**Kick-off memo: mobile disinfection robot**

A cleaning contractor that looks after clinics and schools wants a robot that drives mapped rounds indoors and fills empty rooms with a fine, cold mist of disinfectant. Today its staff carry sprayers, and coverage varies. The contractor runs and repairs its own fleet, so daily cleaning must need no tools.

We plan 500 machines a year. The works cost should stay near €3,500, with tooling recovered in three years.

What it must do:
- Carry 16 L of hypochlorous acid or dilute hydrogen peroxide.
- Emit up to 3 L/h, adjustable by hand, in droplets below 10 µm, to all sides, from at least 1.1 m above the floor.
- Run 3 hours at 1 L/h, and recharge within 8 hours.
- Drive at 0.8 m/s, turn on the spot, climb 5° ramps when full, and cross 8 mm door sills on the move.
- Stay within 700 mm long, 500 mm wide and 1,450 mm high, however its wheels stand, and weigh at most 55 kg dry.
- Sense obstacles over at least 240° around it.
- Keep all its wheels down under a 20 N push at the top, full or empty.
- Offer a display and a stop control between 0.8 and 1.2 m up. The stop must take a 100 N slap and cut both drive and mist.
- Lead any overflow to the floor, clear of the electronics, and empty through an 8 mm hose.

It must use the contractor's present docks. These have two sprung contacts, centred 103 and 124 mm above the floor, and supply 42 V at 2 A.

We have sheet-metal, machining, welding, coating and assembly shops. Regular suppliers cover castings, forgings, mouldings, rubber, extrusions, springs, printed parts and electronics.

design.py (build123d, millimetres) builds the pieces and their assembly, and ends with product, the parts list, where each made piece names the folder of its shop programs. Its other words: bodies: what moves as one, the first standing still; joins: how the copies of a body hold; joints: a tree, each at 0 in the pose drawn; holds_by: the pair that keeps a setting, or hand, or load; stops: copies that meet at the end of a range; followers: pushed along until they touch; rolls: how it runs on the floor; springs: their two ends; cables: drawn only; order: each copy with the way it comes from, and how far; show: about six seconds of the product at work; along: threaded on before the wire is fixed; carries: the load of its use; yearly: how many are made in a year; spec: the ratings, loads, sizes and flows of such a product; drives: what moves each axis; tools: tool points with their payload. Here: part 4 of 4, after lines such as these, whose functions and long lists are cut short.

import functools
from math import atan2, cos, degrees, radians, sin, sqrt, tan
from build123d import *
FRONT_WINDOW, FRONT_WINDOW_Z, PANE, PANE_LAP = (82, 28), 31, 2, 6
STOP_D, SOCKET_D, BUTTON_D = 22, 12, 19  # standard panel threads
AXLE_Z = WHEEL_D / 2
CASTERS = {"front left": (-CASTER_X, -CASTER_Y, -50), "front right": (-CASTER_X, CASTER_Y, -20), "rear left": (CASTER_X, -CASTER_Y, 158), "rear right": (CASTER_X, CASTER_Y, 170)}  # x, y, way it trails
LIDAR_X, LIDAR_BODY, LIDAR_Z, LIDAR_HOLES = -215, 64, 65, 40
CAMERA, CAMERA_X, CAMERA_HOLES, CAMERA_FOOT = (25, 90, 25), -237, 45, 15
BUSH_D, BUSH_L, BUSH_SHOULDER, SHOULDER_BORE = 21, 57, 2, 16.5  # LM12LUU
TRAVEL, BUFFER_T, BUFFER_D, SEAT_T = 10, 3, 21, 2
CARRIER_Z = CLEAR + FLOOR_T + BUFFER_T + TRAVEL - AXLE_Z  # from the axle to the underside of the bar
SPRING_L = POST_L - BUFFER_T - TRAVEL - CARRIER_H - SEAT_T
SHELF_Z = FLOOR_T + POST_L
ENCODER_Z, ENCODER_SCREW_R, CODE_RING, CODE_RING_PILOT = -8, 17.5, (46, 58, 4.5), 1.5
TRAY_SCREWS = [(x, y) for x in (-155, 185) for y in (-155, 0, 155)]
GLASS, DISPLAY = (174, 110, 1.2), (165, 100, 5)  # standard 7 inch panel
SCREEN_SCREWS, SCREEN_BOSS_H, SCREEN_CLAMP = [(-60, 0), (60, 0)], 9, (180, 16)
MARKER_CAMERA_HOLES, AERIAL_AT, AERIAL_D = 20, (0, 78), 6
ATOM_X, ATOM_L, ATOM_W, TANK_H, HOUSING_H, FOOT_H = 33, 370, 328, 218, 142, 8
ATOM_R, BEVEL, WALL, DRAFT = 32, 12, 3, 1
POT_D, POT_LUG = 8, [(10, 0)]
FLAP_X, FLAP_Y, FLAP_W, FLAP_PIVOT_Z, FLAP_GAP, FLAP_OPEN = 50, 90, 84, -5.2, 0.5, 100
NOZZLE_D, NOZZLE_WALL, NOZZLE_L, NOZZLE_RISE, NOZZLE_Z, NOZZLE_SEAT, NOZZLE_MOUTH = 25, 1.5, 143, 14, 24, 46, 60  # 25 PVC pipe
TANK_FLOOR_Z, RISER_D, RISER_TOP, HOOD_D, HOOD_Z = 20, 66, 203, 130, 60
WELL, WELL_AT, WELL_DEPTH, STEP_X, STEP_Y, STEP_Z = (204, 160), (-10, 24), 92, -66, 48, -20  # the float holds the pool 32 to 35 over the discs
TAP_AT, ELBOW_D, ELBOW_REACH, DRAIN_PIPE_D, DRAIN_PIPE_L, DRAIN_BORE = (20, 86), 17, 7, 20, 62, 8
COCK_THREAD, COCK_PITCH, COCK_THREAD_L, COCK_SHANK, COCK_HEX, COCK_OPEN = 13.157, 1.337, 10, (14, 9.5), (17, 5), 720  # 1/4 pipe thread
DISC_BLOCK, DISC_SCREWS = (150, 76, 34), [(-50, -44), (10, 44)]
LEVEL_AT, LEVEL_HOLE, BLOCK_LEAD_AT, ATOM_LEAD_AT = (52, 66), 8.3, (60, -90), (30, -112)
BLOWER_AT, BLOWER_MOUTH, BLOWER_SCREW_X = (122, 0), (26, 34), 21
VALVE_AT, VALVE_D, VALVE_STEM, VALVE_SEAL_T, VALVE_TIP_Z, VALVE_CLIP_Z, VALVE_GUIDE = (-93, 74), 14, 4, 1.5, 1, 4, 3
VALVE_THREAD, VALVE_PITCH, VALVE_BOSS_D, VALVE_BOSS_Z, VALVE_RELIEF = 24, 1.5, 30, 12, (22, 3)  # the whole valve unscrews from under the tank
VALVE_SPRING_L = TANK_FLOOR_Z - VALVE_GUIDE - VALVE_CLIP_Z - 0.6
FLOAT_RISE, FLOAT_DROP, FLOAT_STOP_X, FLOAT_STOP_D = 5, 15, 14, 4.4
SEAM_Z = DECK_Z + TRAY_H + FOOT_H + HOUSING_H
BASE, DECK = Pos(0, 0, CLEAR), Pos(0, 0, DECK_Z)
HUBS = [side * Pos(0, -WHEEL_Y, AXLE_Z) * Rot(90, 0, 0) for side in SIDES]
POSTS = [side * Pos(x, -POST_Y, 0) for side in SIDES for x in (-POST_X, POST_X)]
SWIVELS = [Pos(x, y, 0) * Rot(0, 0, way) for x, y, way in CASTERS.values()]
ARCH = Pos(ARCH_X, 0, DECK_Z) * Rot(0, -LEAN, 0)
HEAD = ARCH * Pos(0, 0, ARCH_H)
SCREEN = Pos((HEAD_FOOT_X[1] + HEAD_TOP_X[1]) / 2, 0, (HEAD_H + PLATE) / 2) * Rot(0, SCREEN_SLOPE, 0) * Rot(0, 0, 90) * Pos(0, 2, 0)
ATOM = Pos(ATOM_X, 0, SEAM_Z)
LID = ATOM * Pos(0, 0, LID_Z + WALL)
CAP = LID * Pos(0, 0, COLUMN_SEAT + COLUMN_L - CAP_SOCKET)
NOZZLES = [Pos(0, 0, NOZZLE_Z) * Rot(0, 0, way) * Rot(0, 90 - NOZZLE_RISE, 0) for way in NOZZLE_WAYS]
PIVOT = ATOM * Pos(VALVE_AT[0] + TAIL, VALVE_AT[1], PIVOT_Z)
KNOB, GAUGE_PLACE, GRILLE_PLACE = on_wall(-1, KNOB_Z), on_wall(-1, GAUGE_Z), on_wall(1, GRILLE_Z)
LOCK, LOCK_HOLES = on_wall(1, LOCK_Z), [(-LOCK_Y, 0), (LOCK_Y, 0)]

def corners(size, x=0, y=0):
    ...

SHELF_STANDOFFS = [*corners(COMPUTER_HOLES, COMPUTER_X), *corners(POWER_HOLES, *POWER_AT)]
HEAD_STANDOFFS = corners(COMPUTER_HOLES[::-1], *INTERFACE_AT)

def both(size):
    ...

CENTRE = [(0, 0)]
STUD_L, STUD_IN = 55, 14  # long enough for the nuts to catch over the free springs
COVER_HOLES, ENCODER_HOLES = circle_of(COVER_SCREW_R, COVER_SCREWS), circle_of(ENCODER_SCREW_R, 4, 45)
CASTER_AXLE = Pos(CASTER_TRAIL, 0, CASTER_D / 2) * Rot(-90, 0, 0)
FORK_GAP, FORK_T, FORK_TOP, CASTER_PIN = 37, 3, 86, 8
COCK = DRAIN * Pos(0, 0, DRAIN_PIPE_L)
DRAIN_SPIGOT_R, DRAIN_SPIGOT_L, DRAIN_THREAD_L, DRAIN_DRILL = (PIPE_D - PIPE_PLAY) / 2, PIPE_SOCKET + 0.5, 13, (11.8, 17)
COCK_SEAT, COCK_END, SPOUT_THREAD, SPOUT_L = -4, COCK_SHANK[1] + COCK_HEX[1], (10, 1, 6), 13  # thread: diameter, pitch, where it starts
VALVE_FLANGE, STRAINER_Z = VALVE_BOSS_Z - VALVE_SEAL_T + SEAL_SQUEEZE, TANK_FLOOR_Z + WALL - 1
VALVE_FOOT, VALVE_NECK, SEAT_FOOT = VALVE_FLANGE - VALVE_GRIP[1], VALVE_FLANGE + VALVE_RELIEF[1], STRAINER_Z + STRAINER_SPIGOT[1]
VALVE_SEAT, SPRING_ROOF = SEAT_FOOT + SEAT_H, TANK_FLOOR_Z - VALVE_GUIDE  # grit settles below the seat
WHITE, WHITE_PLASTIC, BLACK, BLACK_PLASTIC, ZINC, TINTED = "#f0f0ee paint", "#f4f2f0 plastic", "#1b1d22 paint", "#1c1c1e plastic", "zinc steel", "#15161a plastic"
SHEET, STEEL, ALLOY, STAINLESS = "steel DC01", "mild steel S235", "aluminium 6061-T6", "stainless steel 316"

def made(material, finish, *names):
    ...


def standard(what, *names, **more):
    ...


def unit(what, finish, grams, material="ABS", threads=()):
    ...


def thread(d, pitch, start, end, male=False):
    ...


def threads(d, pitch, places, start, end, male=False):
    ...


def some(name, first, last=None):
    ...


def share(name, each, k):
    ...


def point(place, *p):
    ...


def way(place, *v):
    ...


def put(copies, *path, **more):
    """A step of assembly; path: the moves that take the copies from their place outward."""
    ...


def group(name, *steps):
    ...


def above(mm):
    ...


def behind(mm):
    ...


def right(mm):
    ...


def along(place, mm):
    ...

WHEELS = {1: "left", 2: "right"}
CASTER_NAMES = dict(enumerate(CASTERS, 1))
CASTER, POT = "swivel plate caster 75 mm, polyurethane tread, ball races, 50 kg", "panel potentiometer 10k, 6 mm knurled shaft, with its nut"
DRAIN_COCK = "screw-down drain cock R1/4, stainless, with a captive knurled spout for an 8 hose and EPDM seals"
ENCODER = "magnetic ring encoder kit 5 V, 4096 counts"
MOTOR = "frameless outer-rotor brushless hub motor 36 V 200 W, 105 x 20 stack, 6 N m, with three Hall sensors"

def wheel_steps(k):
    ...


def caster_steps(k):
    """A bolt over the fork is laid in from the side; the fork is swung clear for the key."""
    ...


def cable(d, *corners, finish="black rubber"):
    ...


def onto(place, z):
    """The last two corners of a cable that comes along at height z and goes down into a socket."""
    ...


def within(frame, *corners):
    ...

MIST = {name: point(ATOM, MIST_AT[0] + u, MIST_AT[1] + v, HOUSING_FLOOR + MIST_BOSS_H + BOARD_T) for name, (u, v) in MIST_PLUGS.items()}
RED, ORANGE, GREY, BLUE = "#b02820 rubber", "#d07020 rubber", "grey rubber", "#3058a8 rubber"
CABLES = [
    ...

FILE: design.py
    # the basin's three leads are long enough to be unplugged when it is lifted
    cable(4.5, *within(ATOM, (BLOCK_LEAD_AT[0] + 5, -26, DISC_BLOCK[2] + 8 - WELL_DEPTH), (BLOCK_LEAD_AT[0] + 5, -26, 16), (*BLOCK_LEAD_AT, 16), (*BLOCK_LEAD_AT, -95), (105, -135, -95), (105, -135, -60)), *onto(MIST["discs"], SEAM_Z - 60)),  # discs
    cable(2.5, *within(ATOM, (BLOWER_AT[0], -19.5, -49), (BLOWER_AT[0], -60, -49), (BLOWER_AT[0], -100, -120), (BLOWER_AT[0], -145, -120), (BLOWER_AT[0], -145, -45)), *onto(MIST["blower"], SEAM_Z - 45)),  # blower
    cable(2.5, *within(ATOM, (*LEVEL_AT, -WELL_DEPTH - 12.8), (*LEVEL_AT, -122), (-150, 66, -122), (-150, -80, -115), (-125, -95, -105)), *onto(MIST["level"], SEAM_Z - 105), finish=GREY),  # level switch
    cable(3, *within(ATOM * KNOB, (0, -18, -6), (0, -40, -6)), *onto(MIST["knob"], SEAM_Z - 91), finish=GREY),  # knob
]


product = {
    "name": "Mobile atomizing disinfection robot",
    "yearly": 500,
    "pieces": {
        **made(SHEET, WHITE, "Shell", "Brow", "Nose", "Slot floor", "Slot wall", "Rear panel", "Hatch", "Hatch frame", "Cup floor", "Tray", "Top rail", "Arch cap", "Gusset", "Head wrap", "Head side", "Head floor"),
        **made(STEEL, WHITE, "Stop cup", "Hood rail", "Tray spacer", "Left post", "Right post", "Centre post", "Low rail", "Nut bar", "Rail nut"),
        **made(SHEET, BLACK, "Wheel guard", "Lidar stand", "Camera bracket", "Battery strap", "Screen clamp"),
        **made(STEEL, BLACK, "Floor plate", "Ballast"),
        **made(STEEL, ZINC, "Shelf"),
        **made("structural steel S355", ZINC, "Axle clamp"),
        **made("steel C45", ZINC, "Axle"),
        **made("hardened shaft steel", "chrome", "Guide post"),
        **made(ALLOY, "aluminium", "Carrier", "Hub drum", "Hub cover", "Shelf leg"),
        **made(ALLOY, WHITE, "Turret"),
        **made("spring steel", "blackened steel", "Wheel spring"),
        **made("rubber NR", "#8c8c88 rubber", "Tyre"),
        **{name: {"folder": "buffer", "material": "rubber NBR", "finish": "black rubber"} for name in ("Lower buffer", "Upper buffer")},
        **made("foam", "dark grey foam", "Battery pad", "Mist gasket", "Funnel gasket"),
        **made("acetal (POM)", WHITE_PLASTIC, "Contact block", "Spring seat"),
        **made("brass C360", "#b9a488 nickel", "Charging strip"),
        **made("acrylic", TINTED, "Front window", "Dock window", "Turret window", "Level window", "Knob panel"),
        **made("FR4", "green", "Power board", "Mist board"),
        **made("ABS", WHITE_PLASTIC, "Housing", "Basin", "Tank", "Grille", "Knob", "Collar"),
        "Tank floor": {"folder": "tank_floor", "material": "ABS", "finish": WHITE_PLASTIC, "threads": threads(VALVE_THREAD, VALVE_PITCH, [VALVE_AT], VALVE_BOSS_Z, TANK_FLOOR_Z + WALL)},
        **made("ABS", "#262424 plastic", "Tank cover", "Filling flap"),
        **made("PVC", WHITE_PLASTIC, "Column", "Nozzle cap", "Nozzle sleeve", "Nozzle"),
        **made("PVC", "grey plastic", "Poppet", "Filler plug", "Tank ledge", "Standpipe", "Funnel"),
        "Valve cap": {"folder": "valve_cap", "material": "PVC", "finish": "grey plastic", "threads": threads(VALVE_THREAD, VALVE_PITCH, CENTRE, VALVE_NECK, STRAINER_Z, True)},
        "Drain pipe": {"folder": "drain_pipe", "material": "PVC", "finish": "grey plastic", "threads": threads(COCK_THREAD, COCK_PITCH, CENTRE, DRAIN_PIPE_L, DRAIN_PIPE_L - DRAIN_THREAD_L)},
        **made("rubber FKM", "black rubber", "Level switch seal", "Valve cap seal"),
        **made("silicone", "white rubber", "Valve seal"),  # 30 Shore A, so that the seat bites into it
        **made(STAINLESS, "stainless steel", "Float lever", "Float bracket"),
        **made("stainless steel 304", "stainless steel", "Valve spring"),
        # every screw that goes into metal and bears on metal has a thread-locking patch
        **standard("ISO7380 M3x6", "Screen screw", "Encoder screw", "Board screw", "Floor screw", "Camera screw", "Interface screw", "Head screw"),
        **standard("ISO7380 M3x8", "Dock sensor screw", "Lidar screw", "Turret screw"),
        **standard("ISO7380 M3x16", "Strip screw"),
        **standard("ISO7380 M4x8", "Guard screw", "Strap screw", "Driver screw, thread lock", "Stand screw", "Bracket screw", "Head floor screw"),
        **standard("ISO7380 M3x6", "Hatch screw", finish=WHITE),
        **standard("ISO7380 M4x10", "Block screw", finish=WHITE),
        **standard("ISO7380 M4x8", "Float screw", "Foot screw", "Gusset screw", material=STAINLESS, finish="stainless steel"),
        **standard("ISO7380 M4x10", "Hood screw"),
        **standard("ISO7380 M6x12", "Arch bolt"),
        **standard("ISO7089 M6", "Arch washer"),
        **standard("ISO7089 M4", "Foot washer", material=STAINLESS, finish="stainless steel"),
        **standard("ISO7380 M5x10", "Deck screw", finish=WHITE),
        **standard("ISO7380 M5x30", "Tray screw", material=STAINLESS, finish="blackened steel"),
        **standard("ISO4762 M5x8", "Caster bolt"),
        **standard("ISO7380 M5x12", "Leg screw", "Ballast screw"),
        **standard("ISO4762 M3x10", "Hub screw"),
        **standard("ISO4762 M5x20", "Clamp screw"),
        **standard("ISO4762 M6x16", "Post screw"),
        **standard(f"ROD M6x{STUD_L}", "Post stud"),
        **standard("ISO7040 M6", "Shelf nut"),
        **standard("INSERT M4x4", "Basin insert"),
        **standard("ORING 65x3", "Filler seal", material="rubber EPDM"),  # 50 Shore A and lightly squeezed, so that fingertips lift the flap
        **standard("TAPPING 3.5x13", "Pool screw", "Blower screw", "Basin screw", material=STAINLESS, finish="stainless steel"),
        **standard("TAPPING 2.9x9.5", "Mist board screw"),
        **standard("ISO7380 M3x6", "Converter screw", material=STAINLESS, finish="stainless steel"),
        **standard("CLINCH M5", "Clinch nut"),
        **standard("CLINCH M4", "Foot nut", "Gusset nut", "Cap nut"),
        **standard("CLINCH M3", "Head nut", "Converter nut"),
        **standard("STANDOFF M3x10", "Shelf standoff", "Head standoff"),
        **standard("DIN6799 3.2", "Valve clip", material=STAINLESS, finish="stainless steel"),
        **standard("ISO4035 M8", "Level switch nut", material=STAINLESS, finish="stainless steel"),
        **standard("BEARING 6003", "Cover bearing inner", "Cover bearing outer"),
        **standard("BEARING 6001", "Drum bearing inner", "Drum bearing outer"),
        "Stator": unit(MOTOR, "copper", 950, STEEL, threads(3, 0.5, ENCODER_HOLES, ENCODER_Z, 1)),
        "Magnet ring": unit(MOTOR, "dark grey steel", 340, STEEL),
        "Encoder board": unit(ENCODER, "green plastic", 12, "FR4"),
        "Encoder ring": unit(ENCODER, BLACK_PLASTIC, 11),
        "Shaft seal": unit("radial shaft seal 17 x 30 x 5", "black rubber", 6, "rubber NBR"),
        "Guide bush": unit("linear ball bush LM12LUU 12 x 21 x 57, greased, sealed at both ends", "steel", 80, "bearing steel 100Cr6"),
        "Post washer": unit("thick washer DIN 7349 M6", ZINC, 4.6, STEEL),
        "Caster plate": unit(CASTER, ZINC, 130, STEEL),
        "Caster fork": unit(CASTER, BLACK, 160, STEEL),
        "Caster pin": unit(CASTER, ZINC, 28, STEEL),
        "Caster wheel": unit(CASTER, "#6e655c rubber", 130, "TPU"),
        "Battery": unit("lithium-ion battery 37 V 10.4 Ah, 10S4P, with protection board, fuse and thermistor", "#2458a8 plastic", 2200),
        "Motor driver": unit("two-channel hub servo driver 24-48 V, 15 A a channel, CAN, with 12 V logic supply, enable input and short-circuit braking", "black anodised aluminium", 430, ALLOY),
        "Navigation computer": unit("single-board computer 12 V 10 W with heat sink, Ethernet, USB and CAN", "green plastic", 130, "FR4"),
        "Interface computer": unit("quad-core Android board 12 V 5 W with heat sink, Wi-Fi and Bluetooth", "green plastic", 110, "FR4"),
        "Lidar": unit("lidar scanner 12 V 2 W, 270 degrees, 25 m", BLACK_PLASTIC, 190, threads=threads(3, 0.5, corners(LIDAR_HOLES), 0, 8)),
        "Depth camera": unit("USB depth camera 5 V 2 W", "dark grey paint", 72, ALLOY, [thread(3, 0.5, (0, y, 0), (-6, y, 0)) for y in both(CAMERA_HOLES)]),
        "Marker camera": unit("USB infrared camera 5 V 1.5 W with wide lens, lamp and 1.25 mm plug", BLACK_PLASTIC, 35, threads=threads(3, 0.5, [(0, y) for y in both(MARKER_CAMERA_HOLES)], 0, 7)),
        "Dock sensor": unit("infrared docking sensor 5 V", "grey plastic", 35),
        "Inertial sensor": unit("six-axis inertial sensor 5 V", BLACK_PLASTIC, 15),
        "Speaker": unit("speaker 8 ohm 3 W, 52 mm", BLACK_PLASTIC, 70),
        "Touchscreen": unit("7 inch IPS touchscreen 1024 x 600, 5 V 2 W, bonded cover glass", "#2a2a2c plastic", 190, "glass", threads(3, 0.5, SCREEN_SCREWS, -DISPLAY[2] - 1, -DISPLAY[2] - SCREEN_BOSS_H)),
        "Aerial": unit("Wi-Fi stub antenna 2.4/5 GHz, panel mount", BLACK_PLASTIC, 8, threads=threads(AERIAL_D, 0.75, CENTRE, 0, -12, True)),
        "Aerial nut": unit("panel nut M6x0.75", "nickel", 0.5, "brass C360", threads(AERIAL_D, 0.75, CENTRE, 0, 2)),
        "Stop button": unit("emergency stop button 22 mm, latching, normally closed, 3 A", "#c0281e plastic", 45, threads=threads(STOP_D, 1, CENTRE, 0, -12, True)),
        "Stop button nut": unit("panel nut M22x1", "nickel", 8, "brass C360", threads(STOP_D, 1, CENTRE, 0, 4)),
        "Power button": unit("latching push switch 19 mm, 48 V 5 A", "#4a4a4c paint", 25, ALLOY, threads(BUTTON_D, 1, CENTRE, 0, -12, True)),
        "Reset button": unit("momentary push switch 19 mm, 48 V 2 A", "aluminium", 25, ALLOY, threads(BUTTON_D, 1, CENTRE, 0, -12, True)),
        **{name: unit("panel nut M19x1", "nickel", 4, "brass C360", threads(BUTTON_D, 1, CENTRE, 0, 3)) for name in ("Power button nut", "Reset button nut")},
        "Ethernet coupler": unit("RJ45 in-line coupler, self-adhesive", WHITE_PLASTIC, 9),
        "Charging socket": unit("DC panel socket 5.5 x 2.1, 48 V 5 A", BLACK_PLASTIC, 8, threads=threads(SOCKET_D, 1, CENTRE, 0, -12, True)),
        "Socket nut": unit("panel nut M12x1", "nickel", 1.4, "brass C360", threads(SOCKET_D, 1, CENTRE, 0, 3)),
        "Thumb screw": unit("knurled thumb screw DIN 653 M4 x 12, A4", "stainless steel", 6.5, STAINLESS, threads(4, 0.7, CENTRE, 0, -12, True)),
        "Float pin": unit("grooved pin ISO 8745 3 x 24, A4", "stainless steel", 1.3, STAINLESS),
        "Lead clip": unit("cable tie on a self-adhesive stand-off base", WHITE_PLASTIC, 1, "PA6"),
        "Slot trim": unit("self-adhesive edge trim for 3 sheet", "black rubber", 3, "rubber EPDM"),
        "Strip sleeve": unit("brass spacer 6 x 3.2 x 11", "nickel", 1.9, "brass C360"),
        "Strip terminal": unit("ring terminal M3", "tin", 0.3, "copper"),
        "Deck grommet": unit("split sealing grommet for two leads, 20 hole in 1.5 sheet", "black rubber", 2, "rubber EPDM"),
        "Deck pipe grommet": unit("sealing grommet for a 12 pipe, 20 hole in 1.5 sheet", "black rubber", 2, "rubber EPDM"),
        "Conduit grommet": unit("split sealing grommet for a 13 conduit, 18 hole in a 3.5 wall", "black rubber", 2, "rubber EPDM"),
        "Tray grommet": unit("split sealing grommet for two leads, 20 hole in 2 sheet", "black rubber", 2, "rubber EPDM"),
        "Tray pipe grommet": unit("sealing grommet for a 12 pipe, 20 hole in 2 sheet", "black rubber", 2, "rubber EPDM"),
        "Turret grommet": unit("split grommet for an 8 hole in 1.5 sheet", "black rubber", 0.3, "rubber EPDM"),
        "Lead sleeve": unit("silicone cable sleeve 10 x 9", "grey rubber", 0.9, "silicone"),
        "Cable conduit": unit("slit cable conduit 13 with a flanged end fitting", BLACK_PLASTIC, 28, "PA6"),
        "Basin grommet": unit("split sealing grommet for a 14 hole in a 3 wall", "black rubber", 1.3, "rubber EPDM"),
        "Drain grommet": unit("sealing grommet for a 14 pipe, 20 hole in a 3 wall", "white rubber", 2, "rubber EPDM"),
        "Drain elbow": unit("PVC-U elbow 90 degrees, 12 solvent sockets", "grey plastic", 5, "PVC"),
        "Drain cock": unit(DRAIN_COCK, "stainless steel", 17, STAINLESS, [thread(COCK_THREAD, COCK_PITCH, (0, 0, 2), (0, 0, -COCK_THREAD_L), True), *threads(*SPOUT_THREAD[:2], CENTRE, COCK_END, SPOUT_THREAD[2])]),
        "Drain spout": unit(DRAIN_COCK, "stainless steel", 16, STAINLESS, threads(*SPOUT_THREAD[:2], CENTRE, COCK_END, SPOUT_THREAD[2], True)),
        "Strainer": unit("push-on thimble strainer 18, PP with 0.15 stainless mesh", WHITE_PLASTIC, 1.5, "PP"),
        "Converter": unit("potted buck-boost converter, 28 to 48 V in, 36 V 6 A out, IP68", "aluminium", 300, ALLOY),
        "Disc block": unit("submersible ultrasonic mist maker, six 1.7 MHz discs, 36 V 180 W, 3 L/h, with dry cut-out", "stainless steel", 900, STAINLESS),
        "Blower": unit("centrifugal blower fan 7530, 12 V 4 W, flanged outlet, with finger guard", BLACK_PLASTIC, 90),
        "Level switch": unit("reed float switch 50 V 0.5 A, M8", WHITE_PLASTIC, 12, "PP", threads(8, 1.25, CENTRE, 0, -14, True)),
        "Float": unit("hollow float 56 x 32 x 38 with M4 insert", WHITE_PLASTIC, 20, "PP", threads(4, 0.7, CENTRE, 0, -9)),
        "Potentiometer": unit(POT, ZINC, 14, STEEL, threads(POT_D, 0.75, CENTRE, -WALL, PANE + 4, True)),
        "Potentiometer shaft": unit(POT, "aluminium", 3, ALLOY),
        "Potentiometer nut": unit("panel nut M8x0.75", ZINC, 1, STEEL, threads(POT_D, 0.75, CENTRE, 0, 2)),
    },
    "bodies": {
        "chassis": ["Floor plate-1"],
        **{f"{side} carrier": [*[f"{n}-{k}" for n in ("Carrier", "Axle clamp", "Axle", "Lead sleeve", "Lead clip", "Stator", "Encoder board", "Cover bearing inner", "Drum bearing inner")],
                               *share("Clamp screw", 4, k), *share("Guide bush", 2, k), *share("Upper buffer", 2, k), *share("Encoder screw", 4, k)] for k, side in WHEELS.items()},
        **{f"{side} wheel": [*[f"{n}-{k}" for n in ("Hub drum", "Hub cover", "Tyre", "Magnet ring", "Encoder ring", "Shaft seal", "Cover bearing outer", "Drum bearing outer")], *share("Hub screw", 6, k)] for k, side in WHEELS.items()},
        **{f"{name} fork": [f"Caster fork-{k}", f"Caster pin-{k}"] for k, name in CASTER_NAMES.items()},
        **{f"{name} caster": [f"Caster wheel-{k}"] for k, name in CASTER_NAMES.items()},
        "knob": ["Knob-1", "Potentiometer shaft-1"],
        "flap": ["Filling flap-1", "Filler plug-1", "Filler seal-1"],
        "float": ["Float lever-1", "Float-1", "Float screw-1"],
        "poppet": ["Poppet-1", "Valve seal-1", "Valve clip-1"],
        "spout": ["Drain spout-1"],
    },
    "joins": [
        # TIG seams, ground flush outside
        *[[a, "Shell-1", "weld"] for a in ("Brow-1", "Nose-1", "Slot floor-1", "Slot wall-1", "Rear panel-1", "Hood rail-1", "Hood rail-2")],
        ["Slot wall-1", "Slot floor-1", "weld"], ["Slot wall-1", "Brow-1", "weld"], ["Slot floor-1", "Nose-1", "weld"],
        ["Hatch frame-1", "Rear panel-1", "weld"], ["Stop cup-1", "Rear panel-1", "weld"], ["Cup floor-1", "Stop cup-1", "weld"],
        *[[a, "Tray-1", "weld"] for a in some("Tray spacer", 1, len(TRAY_SCREWS))],
        *[[a, b, "weld"] for a in ("Left post-1", "Right post-1", "Centre post-1") for b in ("Low rail-1", "Top rail-1")], ["Arch cap-1", "Top rail-1", "weld"],
        *[[a, "Head wrap-1", "weld"] for a in some("Head side", 1, 2)],
        ["Nut bar-1", "Left post-1", "weld"], ["Nut bar-2", "Right post-1", "weld"], *[[a, "Low rail-1", "weld"] for a in some("Rail nut", 1, 2)],
        # clinched: the sheet flows into a groove of the nut or standoff
        *[[a, sheet, "press"] for name, count, sheet in (("Clinch nut", 8, "Shell-1"), ("Foot nut", 6, "Tray-1"), ("Converter nut", 4, "Tray-1"), ("Gusset nut", 4, "Tray-1"), ("Cap nut", 4, "Arch cap-1"), ("Head nut", 4, "Head wrap-1")) for a in some(name, 1, count)],
        *[[a, "Shelf-1", "press"] for a in some("Shelf standoff", 1, len(SHELF_STANDOFFS))],
        *[[a, "Head floor-1", "press"] for a in some("Head standoff", 1, len(HEAD_STANDOFFS))],
        # the bearings' inner rings stand still, and are only a push fit (j6) on the axle
        *[[f"{a}-{k}", f"{b}-{k}", how] for k in WHEELS for a, b, how in (
            ("Stator", "Axle", "press"), ("Cover bearing inner", "Axle", "press"), ("Drum bearing inner", "Axle", "press"), ("Cover bearing outer", "Hub cover", "press"), ("Drum bearing outer", "Hub drum", "press"),
            ("Shaft seal", "Hub cover", "press"), ("Lead sleeve", "Axle", "glue"), ("Lead clip", "Carrier", "glue"), ("Magnet ring", "Hub drum", "glue"), ("Encoder ring", "Hub cover", "glue"), ("Tyre", "Hub drum", "press"))],
        *[[a, f"Carrier-{k}", "glue"] for k in WHEELS for a in share("Guide bush", 2, k)],  # retaining compound
        *[[f"{a}-{k}", b.format(k), "glue"] for k, _ in enumerate(POSTS, 1) for a, b in (("Lower buffer", "Floor plate-1"), ("Upper buffer", "Guide bush-{}"))],
        # elastic tape under panes, screen, foams and trim; gap-filling methacrylate in the tank, under cover and collar, and on the riser; solvent cement on the pipes
        *[[f"{a}-1", f"{b}-1", "glue"] for a, b in (("Front window", "Nose"), ("Dock window", "Rear panel"), ("Turret window", "Turret"), ("Touchscreen", "Head wrap"), ("Battery pad", "Battery strap"), ("Knob panel", "Housing"),
                                                    ("Cable conduit", "Head floor"), ("Slot trim", "Shelf"), ("Level window", "Tank"), ("Tank floor", "Tank"), ("Mist gasket", "Tank floor"),
                                                    ("Ethernet coupler", "Shelf"), ("Tank ledge", "Tank floor"), ("Tank cover", "Tank"), ("Filler plug", "Filling flap"),
                                                    ("Collar", "Tank cover"), ("Collar", "Tank floor"), ("Column", "Collar"), ("Nozzle cap", "Column"),
                                                    ("Standpipe", "Funnel"), ("Funnel gasket", "Funnel"), ("Drain elbow", "Basin"), ("Drain pipe", "Drain elbow"))],
        *[[f"Nozzle sleeve-{k}", other, "glue"] for k, _ in enumerate(NOZZLES, 1) for other in ("Nozzle cap-1", f"Nozzle-{k}")],
        *[[a, "Basin-1", "press"] for a in some("Basin insert", 1, 2)], ["Strainer-1", "Valve cap-1", "press"],
        ["Grille-1", "Housing-1", "snap"], ["Knob-1", "Potentiometer shaft-1", "press"], ["Float pin-1", "Float bracket-1", "press"],
    ],
    "joints": [
        *[joint for k, side in WHEELS.items() for joint in (
            {"name": f"{side} suspension", "type": "slide", "on": "chassis", "moves": f"{side} carrier", "at": point(POSTS[2 * k - 2], 0, 0, AXLE_Z + CARRIER_Z + BUSH_SHOULDER + BUSH_L / 2), "axis": [0, 0, 1], "range": [-TRAVEL, TRAVEL]},
            {"name": f"{side} wheel", "type": "hinge", "on": f"{side} carrier", "moves": f"{side} wheel", "at": point(HUBS[k - 1], 0, 0, 0), "axis": [0, -1, 0]})],
        *[joint for k, name in CASTER_NAMES.items() for joint in (
            {"name": f"{name} swivel", "type": "hinge", "on": "chassis", "moves": f"{name} fork", "at": point(SWIVELS[k - 1], 0, 0, FORK_TOP), "axis": [0, 0, 1]},
            {"name": f"{name} caster", "type": "hinge", "on": f"{name} fork", "moves": f"{name} caster", "at": point(SWIVELS[k - 1] * CASTER_AXLE, 0, 0, 0), "axis": way(SWIVELS[k - 1] * CASTER_AXLE)})],
        {"name": "mist knob", "type": "hinge", "on": "chassis", "moves": "knob", "at": point(ATOM * KNOB, 0, 0, 0), "axis": way(KNOB, 0, 0, -1), "range": [-135, 135], "holds_by": ["Potentiometer-1", "Potentiometer shaft-1"]},
        {"name": "filling flap", "type": "hinge", "on": "chassis", "moves": "flap", "at": point(LID, FLAP_X, FLAP_Y, FLAP_PIVOT_Z), "axis": [0, -1, 0], "range": [0, FLAP_OPEN], "holds_by": ["Filler seal-1", "Tank-1"]},
        {"name": "float", "type": "hinge", "on": "chassis", "moves": "float", "at": point(PIVOT, 0, 0, 0), "axis": [0, 1, 0], "range": [-FLOAT_RISE, FLOAT_DROP], "holds_by": "load"},
        {"name": "feed valve", "type": "slide", "on": "chassis", "moves": "poppet", "at": point(ATOM, *VALVE_AT, TANK_FLOOR_Z), "axis": [0, 0, 1], "range": [0, 3.2]},
        {"name": "drain cock", "type": "screw", "on": "chassis", "moves": "spout", "at": point(ATOM * COCK, 0, 0, COCK_END), "axis": way(COCK), "pitch": SPOUT_THREAD[1], "range": [0, COCK_OPEN]},
    ],
    "stops": [
        *[{"joint": f"{side} suspension", "at": end, "between": pair} for k, side in WHEELS.items()
          for end, pair in ((-TRAVEL, [f"Carrier-{k}", f"Lower buffer-{2 * k}"]), (TRAVEL, [f"Upper buffer-{2 * k}", f"Spring seat-{2 * k}"]))],
        {"joint": "float", "at": FLOAT_DROP, "between": ["Float lever-1", "Basin-1"]}, {"joint": "drain cock", "at": 0, "between": ["Drain spout-1", "Drain cock-1"]},
        {"joint": "filling flap", "at": 0, "between": ["Filling flap-1", "Tank-1"]}, {"joint": "filling flap", "at": FLAP_OPEN, "between": ["Filling flap-1", "Column-1"]},
    ],
    "followers": [{"joint": "feed valve", "between": ["Poppet-1", "Float lever-1"], "toward": -1}],

    "springs": [
        *[{"copy": f"Wheel spring-{k}", "from": ["chassis", point(BASE * p, 0, 0, SHELF_Z - SEAT_T)], "to": [f"{WHEELS[(k + 1) // 2]} carrier", point(BASE * p, 0, 0, SHELF_Z - SEAT_T - SPRING_L)]} for k, p in enumerate(POSTS, 1)],
        {"copy": "Valve spring-1", "from": ["chassis", point(ATOM, *VALVE_AT, SPRING_ROOF)], "to": ["poppet", point(ATOM, *VALVE_AT, SPRING_ROOF - VALVE_SPRING_L)]},
    ],
    "drives": [{"joint": f"{side} wheel", "by": [f"Stator-{k}", f"Magnet ring-{k}"], "rated": 6, "peak": 15, "speed": 560, "brake": False} for k, side in WHEELS.items()],
    "tools": [{"on": "Tank floor-1", "at": point(ATOM, 0, 0, TANK_H / 2), "payload_kg": 16}],
    "rolls": {"along": [-1, 0, 0], "wheels": [*[[f"{side} wheel", f"Tyre-{k}"] for k, side in WHEELS.items()], *[[f"{name} caster", f"Caster wheel-{k}"] for k, name in CASTER_NAMES.items()]]},
    "carries": [{"on": ["Tank floor-1"], "newtons": 160}],
    "cables": CABLES,
    "order": [
        put("Floor plate-1"),
        *[step for k in CASTER_NAMES for step in caster_steps(k)],
        *[step for k in WHEELS for step in wheel_steps(k)],
        put(some("Lower buffer", 1, 4), above(20)), put("@drive 1", above(130)), put("@drive 2", above(130)),
        put(some("Upper buffer", 1, 4), above(20)), put(some("Guide post", 1, 4), above(90)), put(some("Post washer", 1, 4), above(-25)), put(some("Post screw", 1, 4), above(-25)),
        put(some("Post stud", 1, 4), above(20)), put(some("Wheel spring", 1, 4), above(115)), put(some("Spring seat", 1, 4), above(95)), put(some("Shelf leg", 1, 2), above(20)), put(some("Leg screw", 1, 2), above(-20)),
        put(some("Ballast", 1, 2), above(60)), put(some("Ballast screw", 1, 4), above(-20)),
        put(some("Wheel guard", 1, 2), above(-105)), put(some("Guard screw", 1, 8), above(-20)),
        put(["Battery-1", "Motor driver-1", "Speaker-1", "Inertial sensor-1"], above(150)), put(some("Driver screw, thread lock", 1, 4), above(40)), put(some("Floor screw", 1, 6), above(30)),
        group("strap", put("Battery strap-1"), put("Battery pad-1", above(-80))), put("@strap", above(90)), put(some("Strap screw", 1, 4), above(90)),
        group("camera", put("Camera bracket-1"), put("Depth camera-1", behind(-20)), put(some("Camera screw", 1, 2), behind(20))), put("@camera", above(40)), put(some("Bracket screw", 1, 2), above(50)),
        group("lidar", put("Lidar stand-1"), put("Lidar-1", above(20)), put(some("Lidar screw", 1, 4), above(-70))), put("@lidar", above(80)), put(some("Stand screw", 1, 4), above(30)),
        group("shelf", put("Shelf-1"), put(some("Shelf standoff", 1, 8), above(-20)), put(["Slot trim-1", "Ethernet coupler-1"], above(20))),
        put("@shelf", above(50)), put(some("Shelf nut", 1, 4), above(50)), put(some("Leg screw", 3, 4), above(30)),
        put(["Navigation computer-1", "Power board-1"], above(30)), put(some("Board screw", 1, 8), above(30)),
        group("rear panel", put("Rear panel-1"), put(["Hatch frame-1", "Stop cup-1"], behind(-20)), put("Cup floor-1", behind(-20))),
        group("tray", put("Tray-1"), put(some("Foot nut", 1, 6) + some("Converter nut", 1, 4), above(-30)), put(some("Gusset nut", 1, 2), right(10), above(-20)), put(some("Gusset nut", 3, 4), right(-10), above(-20)),
              put(some("Tray spacer", 1, 6), above(-30)), put(["Tray grommet-1", "Tray pipe grommet-1"], above(20))),
        group("arch cap", put("Arch cap-1"), put(some("Cap nut", 1, 4), along(ARCH, -50))),
        *[group(f"{side} post", put(f"{side.capitalize()} post-1"), put(f"Nut bar-{k}", along(ARCH, -95))) for k, side in WHEELS.items()],
        group("arch", put("Top rail-1"), put("@arch cap", along(ARCH, 50)), put("Centre post-1", along(ARCH, -30)), put("Low rail-1", above(-30)), put("Rail nut-1", right(-30)), put("Rail nut-2", right(30)),
              put("@left post", right(-40)), put("@right post", right(40))),
        group("hood", put("Shell-1"), put(some("Clinch nut", 1, 8), above(-20)), put("Brow-1", behind(-260)), put("Slot wall-1", behind(-280)), put("Slot floor-1", above(-110)), put("Nose-1", behind(-40)),
              put("@rear panel", behind(60)), put(some("Hood rail", 1, 2), above(-40)), put(some("Deck screw", 1, 2), above(20)), put(["Deck grommet-1", "Deck pipe grommet-1"], above(20)),
              put("Front window-1", behind(20)), put("Dock window-1", behind(-20)), put("Contact block-1", behind(-20)), put(some("Block screw", 1, 2), behind(20)),
              put(some("Strip sleeve", 1, 4), behind(20)), put(some("Charging strip", 1, 2), behind(20)), put(some("Strip terminal", 1, 4), behind(-20)), put(some("Strip screw", 1, 4), behind(-30)),
              put("Dock sensor-1", behind(-20)), put(some("Dock sensor screw", 1, 2), behind(-20)),
              put(["Reset button-1", "Power button-1", "Charging socket-1"], behind(90)), put(["Reset button nut-1", "Power button nut-1", "Socket nut-1"], behind(-45)),
              put("@tray", above(30)), put(some("Tray screw", 1, 6), above(40)),
              put("@arch", behind(50)), put("Gusset-1", right(-20)), put("Gusset-2", right(20)), put(some("Gusset screw", 1, 4), right(-20)), put(some("Gusset screw", 5, 8), right(20)),
              put(some("Arch washer", 1, 2), above(-30)), put(some("Arch bolt", 1, 2), above(-30)), put("Conduit grommet-1", above(-20))),
        put("@hood", above(220)), put(some("Hood screw", 1, 6), above(-90)),
        group("float", put("Float lever-1"), put("Float-1", above(-20)), put("Float screw-1", above(20))),
        group("basin", put("Basin-1"), put("Basin grommet-1", above(20)), put(some("Basin insert", 1, 2), along(LOCK, 20)), put(["Disc block-1", "Float bracket-1", "Level switch seal-1"], above(100)), put(some("Pool screw", 1, 4), above(110)),
              put("Level switch-1", above(110)), put("Level switch nut-1", above(-20)), put("Blower-1", above(-20)), put(some("Blower screw", 1, 2), above(-100)), put("@float", above(60)), put("Float pin-1", right(-30), above(30)),
              put("Drain elbow-1", above(-20)), put("Drain pipe-1", right(20))),
        group("housing", put("Housing-1"), put("Mist board-1", above(150)), put(some("Mist board screw", 1, 4), above(150)), put("Knob panel-1", along(KNOB, 20)),
              put(["Potentiometer-1", "Potentiometer shaft-1"], along(KNOB, -40), above(90)), put("Potentiometer nut-1", along(KNOB, 30)), put("Knob-1", along(KNOB, 30)),
              put("Drain grommet-1", right(20)), put("Grille-1", along(GRILLE_PLACE, 20))),
        group("standpipe", put("Funnel-1"), put("Standpipe-1", above(-20)), put("Funnel gasket-1", above(20))),
        put("@housing", above(20), behind(-400)), put(some("Foot washer", 1, 6), above(160)), put(some("Foot screw", 1, 6), above(160)),
        put("Converter-1", above(160)), put(some("Converter screw", 1, 4), above(160)), put("@standpipe", above(430)),
        put("@basin", above(145), behind(-400)), put(some("Basin screw", 1, 4), above(40)), put(["Drain cock-1", "Drain spout-1"], right(30)),
        group("head floor", put("Head floor-1"), put(some("Head standoff", 1, 4), along(HEAD, -20))), put("@head floor", along(HEAD, 20)), put(some("Head floor screw", 1, 4), along(HEAD, 20)),
        put("Cable conduit-1", along(ARCH, 570)), put("Interface computer-1", along(HEAD, 20)), put(some("Interface screw", 1, 4), along(HEAD, 30)),
        group("head", put("Head wrap-1"), put(some("Head nut", 1, 4), along(HEAD, 5), right(220)), put("Head side-1", right(-20)), put("Head side-2", right(20)), put("Turret grommet-1", along(HEAD, 20)), put(["Marker camera-1", "Turret-1", "Aerial-1", "Stop button-1"], along(HEAD, 60)), put(some("Turret screw", 1, 5), along(HEAD, -120)),
              put(["Aerial nut-1", "Stop button nut-1"], along(HEAD, -120)), put("Turret window-1", along(HEAD, 20)), put("Touchscreen-1", along(HEAD * SCREEN, 30)),
              put("Screen clamp-1", along(HEAD * SCREEN, -30), along(HEAD, -70)), put(some("Screen screw", 1, 2), along(HEAD * SCREEN, -100))),
        put("@head", along(HEAD, 50)), put(some("Head screw", 1, 4), along(HEAD, -20)),
        group("column", put("Column-1"), put("Collar-1", above(-50)), put("Nozzle cap-1", above(30)), *[put(f"{name}-{k}", along(p, 30)) for name in ("Nozzle sleeve", "Nozzle") for k, p in enumerate(NOZZLES, 1)]),
        group("flap", put("Filler plug-1"), put("Filler seal-1", above(-20)), put("Filling flap-1", above(20))),
        group("tank floor", put("Tank floor-1"), put(["Mist gasket-1", "Tank ledge-1"], above(-30))),
        group("valve", put("Valve cap-1"), put("Valve cap seal-1", above(30)), group("poppet", put("Poppet-1"), put("Valve seal-1", above(-30))), put("@poppet", above(40)),
              put("Valve spring-1", above(-30)), put("Valve clip-1", behind(-12), above(-20)), put("Strainer-1", above(20))),
        group("tank", put("Tank-1"), put("Level window-1", along(GAUGE_PLACE, -20), above(-190)), put("@tank floor", above(-220)), put("@flap", above(30)), put("Tank cover-1", above(30)), put("@column", above(40)),
              put("@valve", above(-45))),
        # the tank goes in nose first, its ledge under the hooks, and is let down over the two lugs
        put("@tank", behind(-5), above(30), behind(-400), turn={"at": point(ATOM, -ATOM_L / 2, 0, 0), "axis": [0, -1, 0], "angle": 2.5}), put(some("Thumb screw", 1, 2), along(LOCK, 20)),
        put("Hatch-1", behind(20)), put(some("Hatch screw", 1, 5), behind(20)),
    ],
    "show": [
        {"move": {"filling flap": FLAP_OPEN, "float": FLOAT_DROP}, "seconds": 0.8},
        {"move": {"filling flap": 0, "float": 0, "mist knob": 135}, "seconds": 1},
        {"move": {f"{name} swivel": -trails for name, (_, _, trails) in CASTERS.items()}, "seconds": 0.7},
        {"move": {"roll": 450, **{f"{side} suspension": 0.6 * TRAVEL for side in WHEELS.values()}}, "seconds": 1.5},
        {"move": {"roll": 900, **{f"{side} suspension": 0 for side in WHEELS.values()}}, "seconds": 1.5},
        {"move": {"mist knob": -135}, "seconds": 0.8},
    ],
    "spec": {
        "size": [600, 390, 1290],
        "grams": 50000, "volts": 37, "watts": 110, "run_hours": 3,  # at 1 L/h; at the full 3 L/h it draws 240 W and runs 1.6 hours
        "loads": [{"on": "Nozzle cap-1", "newtons": 20, "way": [1, 0, 0]}],  # a passer-by's fingertip
        "flows": [
            {"of": "air", "bar": 0.002, "in": point(ATOM * GRILLE_PLACE, 0, 0, -10), "out": point(CAP * NOZZLES[0], 0, 0, NOZZLE_SEAT + NOZZLE_L - 5), "bore": 10},
            {"of": "water", "bar": 0.02, "in": point(ATOM, -100, 0, 60), "out": point(ATOM, -40, 0, -30), "open": {"float": FLOAT_DROP}, "shut": {"float": 0}, "bore": 1.5},
            {"of": "water", "bar": 0.01, "in": point(ATOM, *TAP_AT, -WELL_DEPTH - WALL), "out": point(ATOM * COCK, 0, 0, COCK_END + SPOUT_L - 3), "open": {"drain cock": COCK_OPEN}, "shut": {"drain cock": 0}, "bore": 1.5},
        ],
    },
}
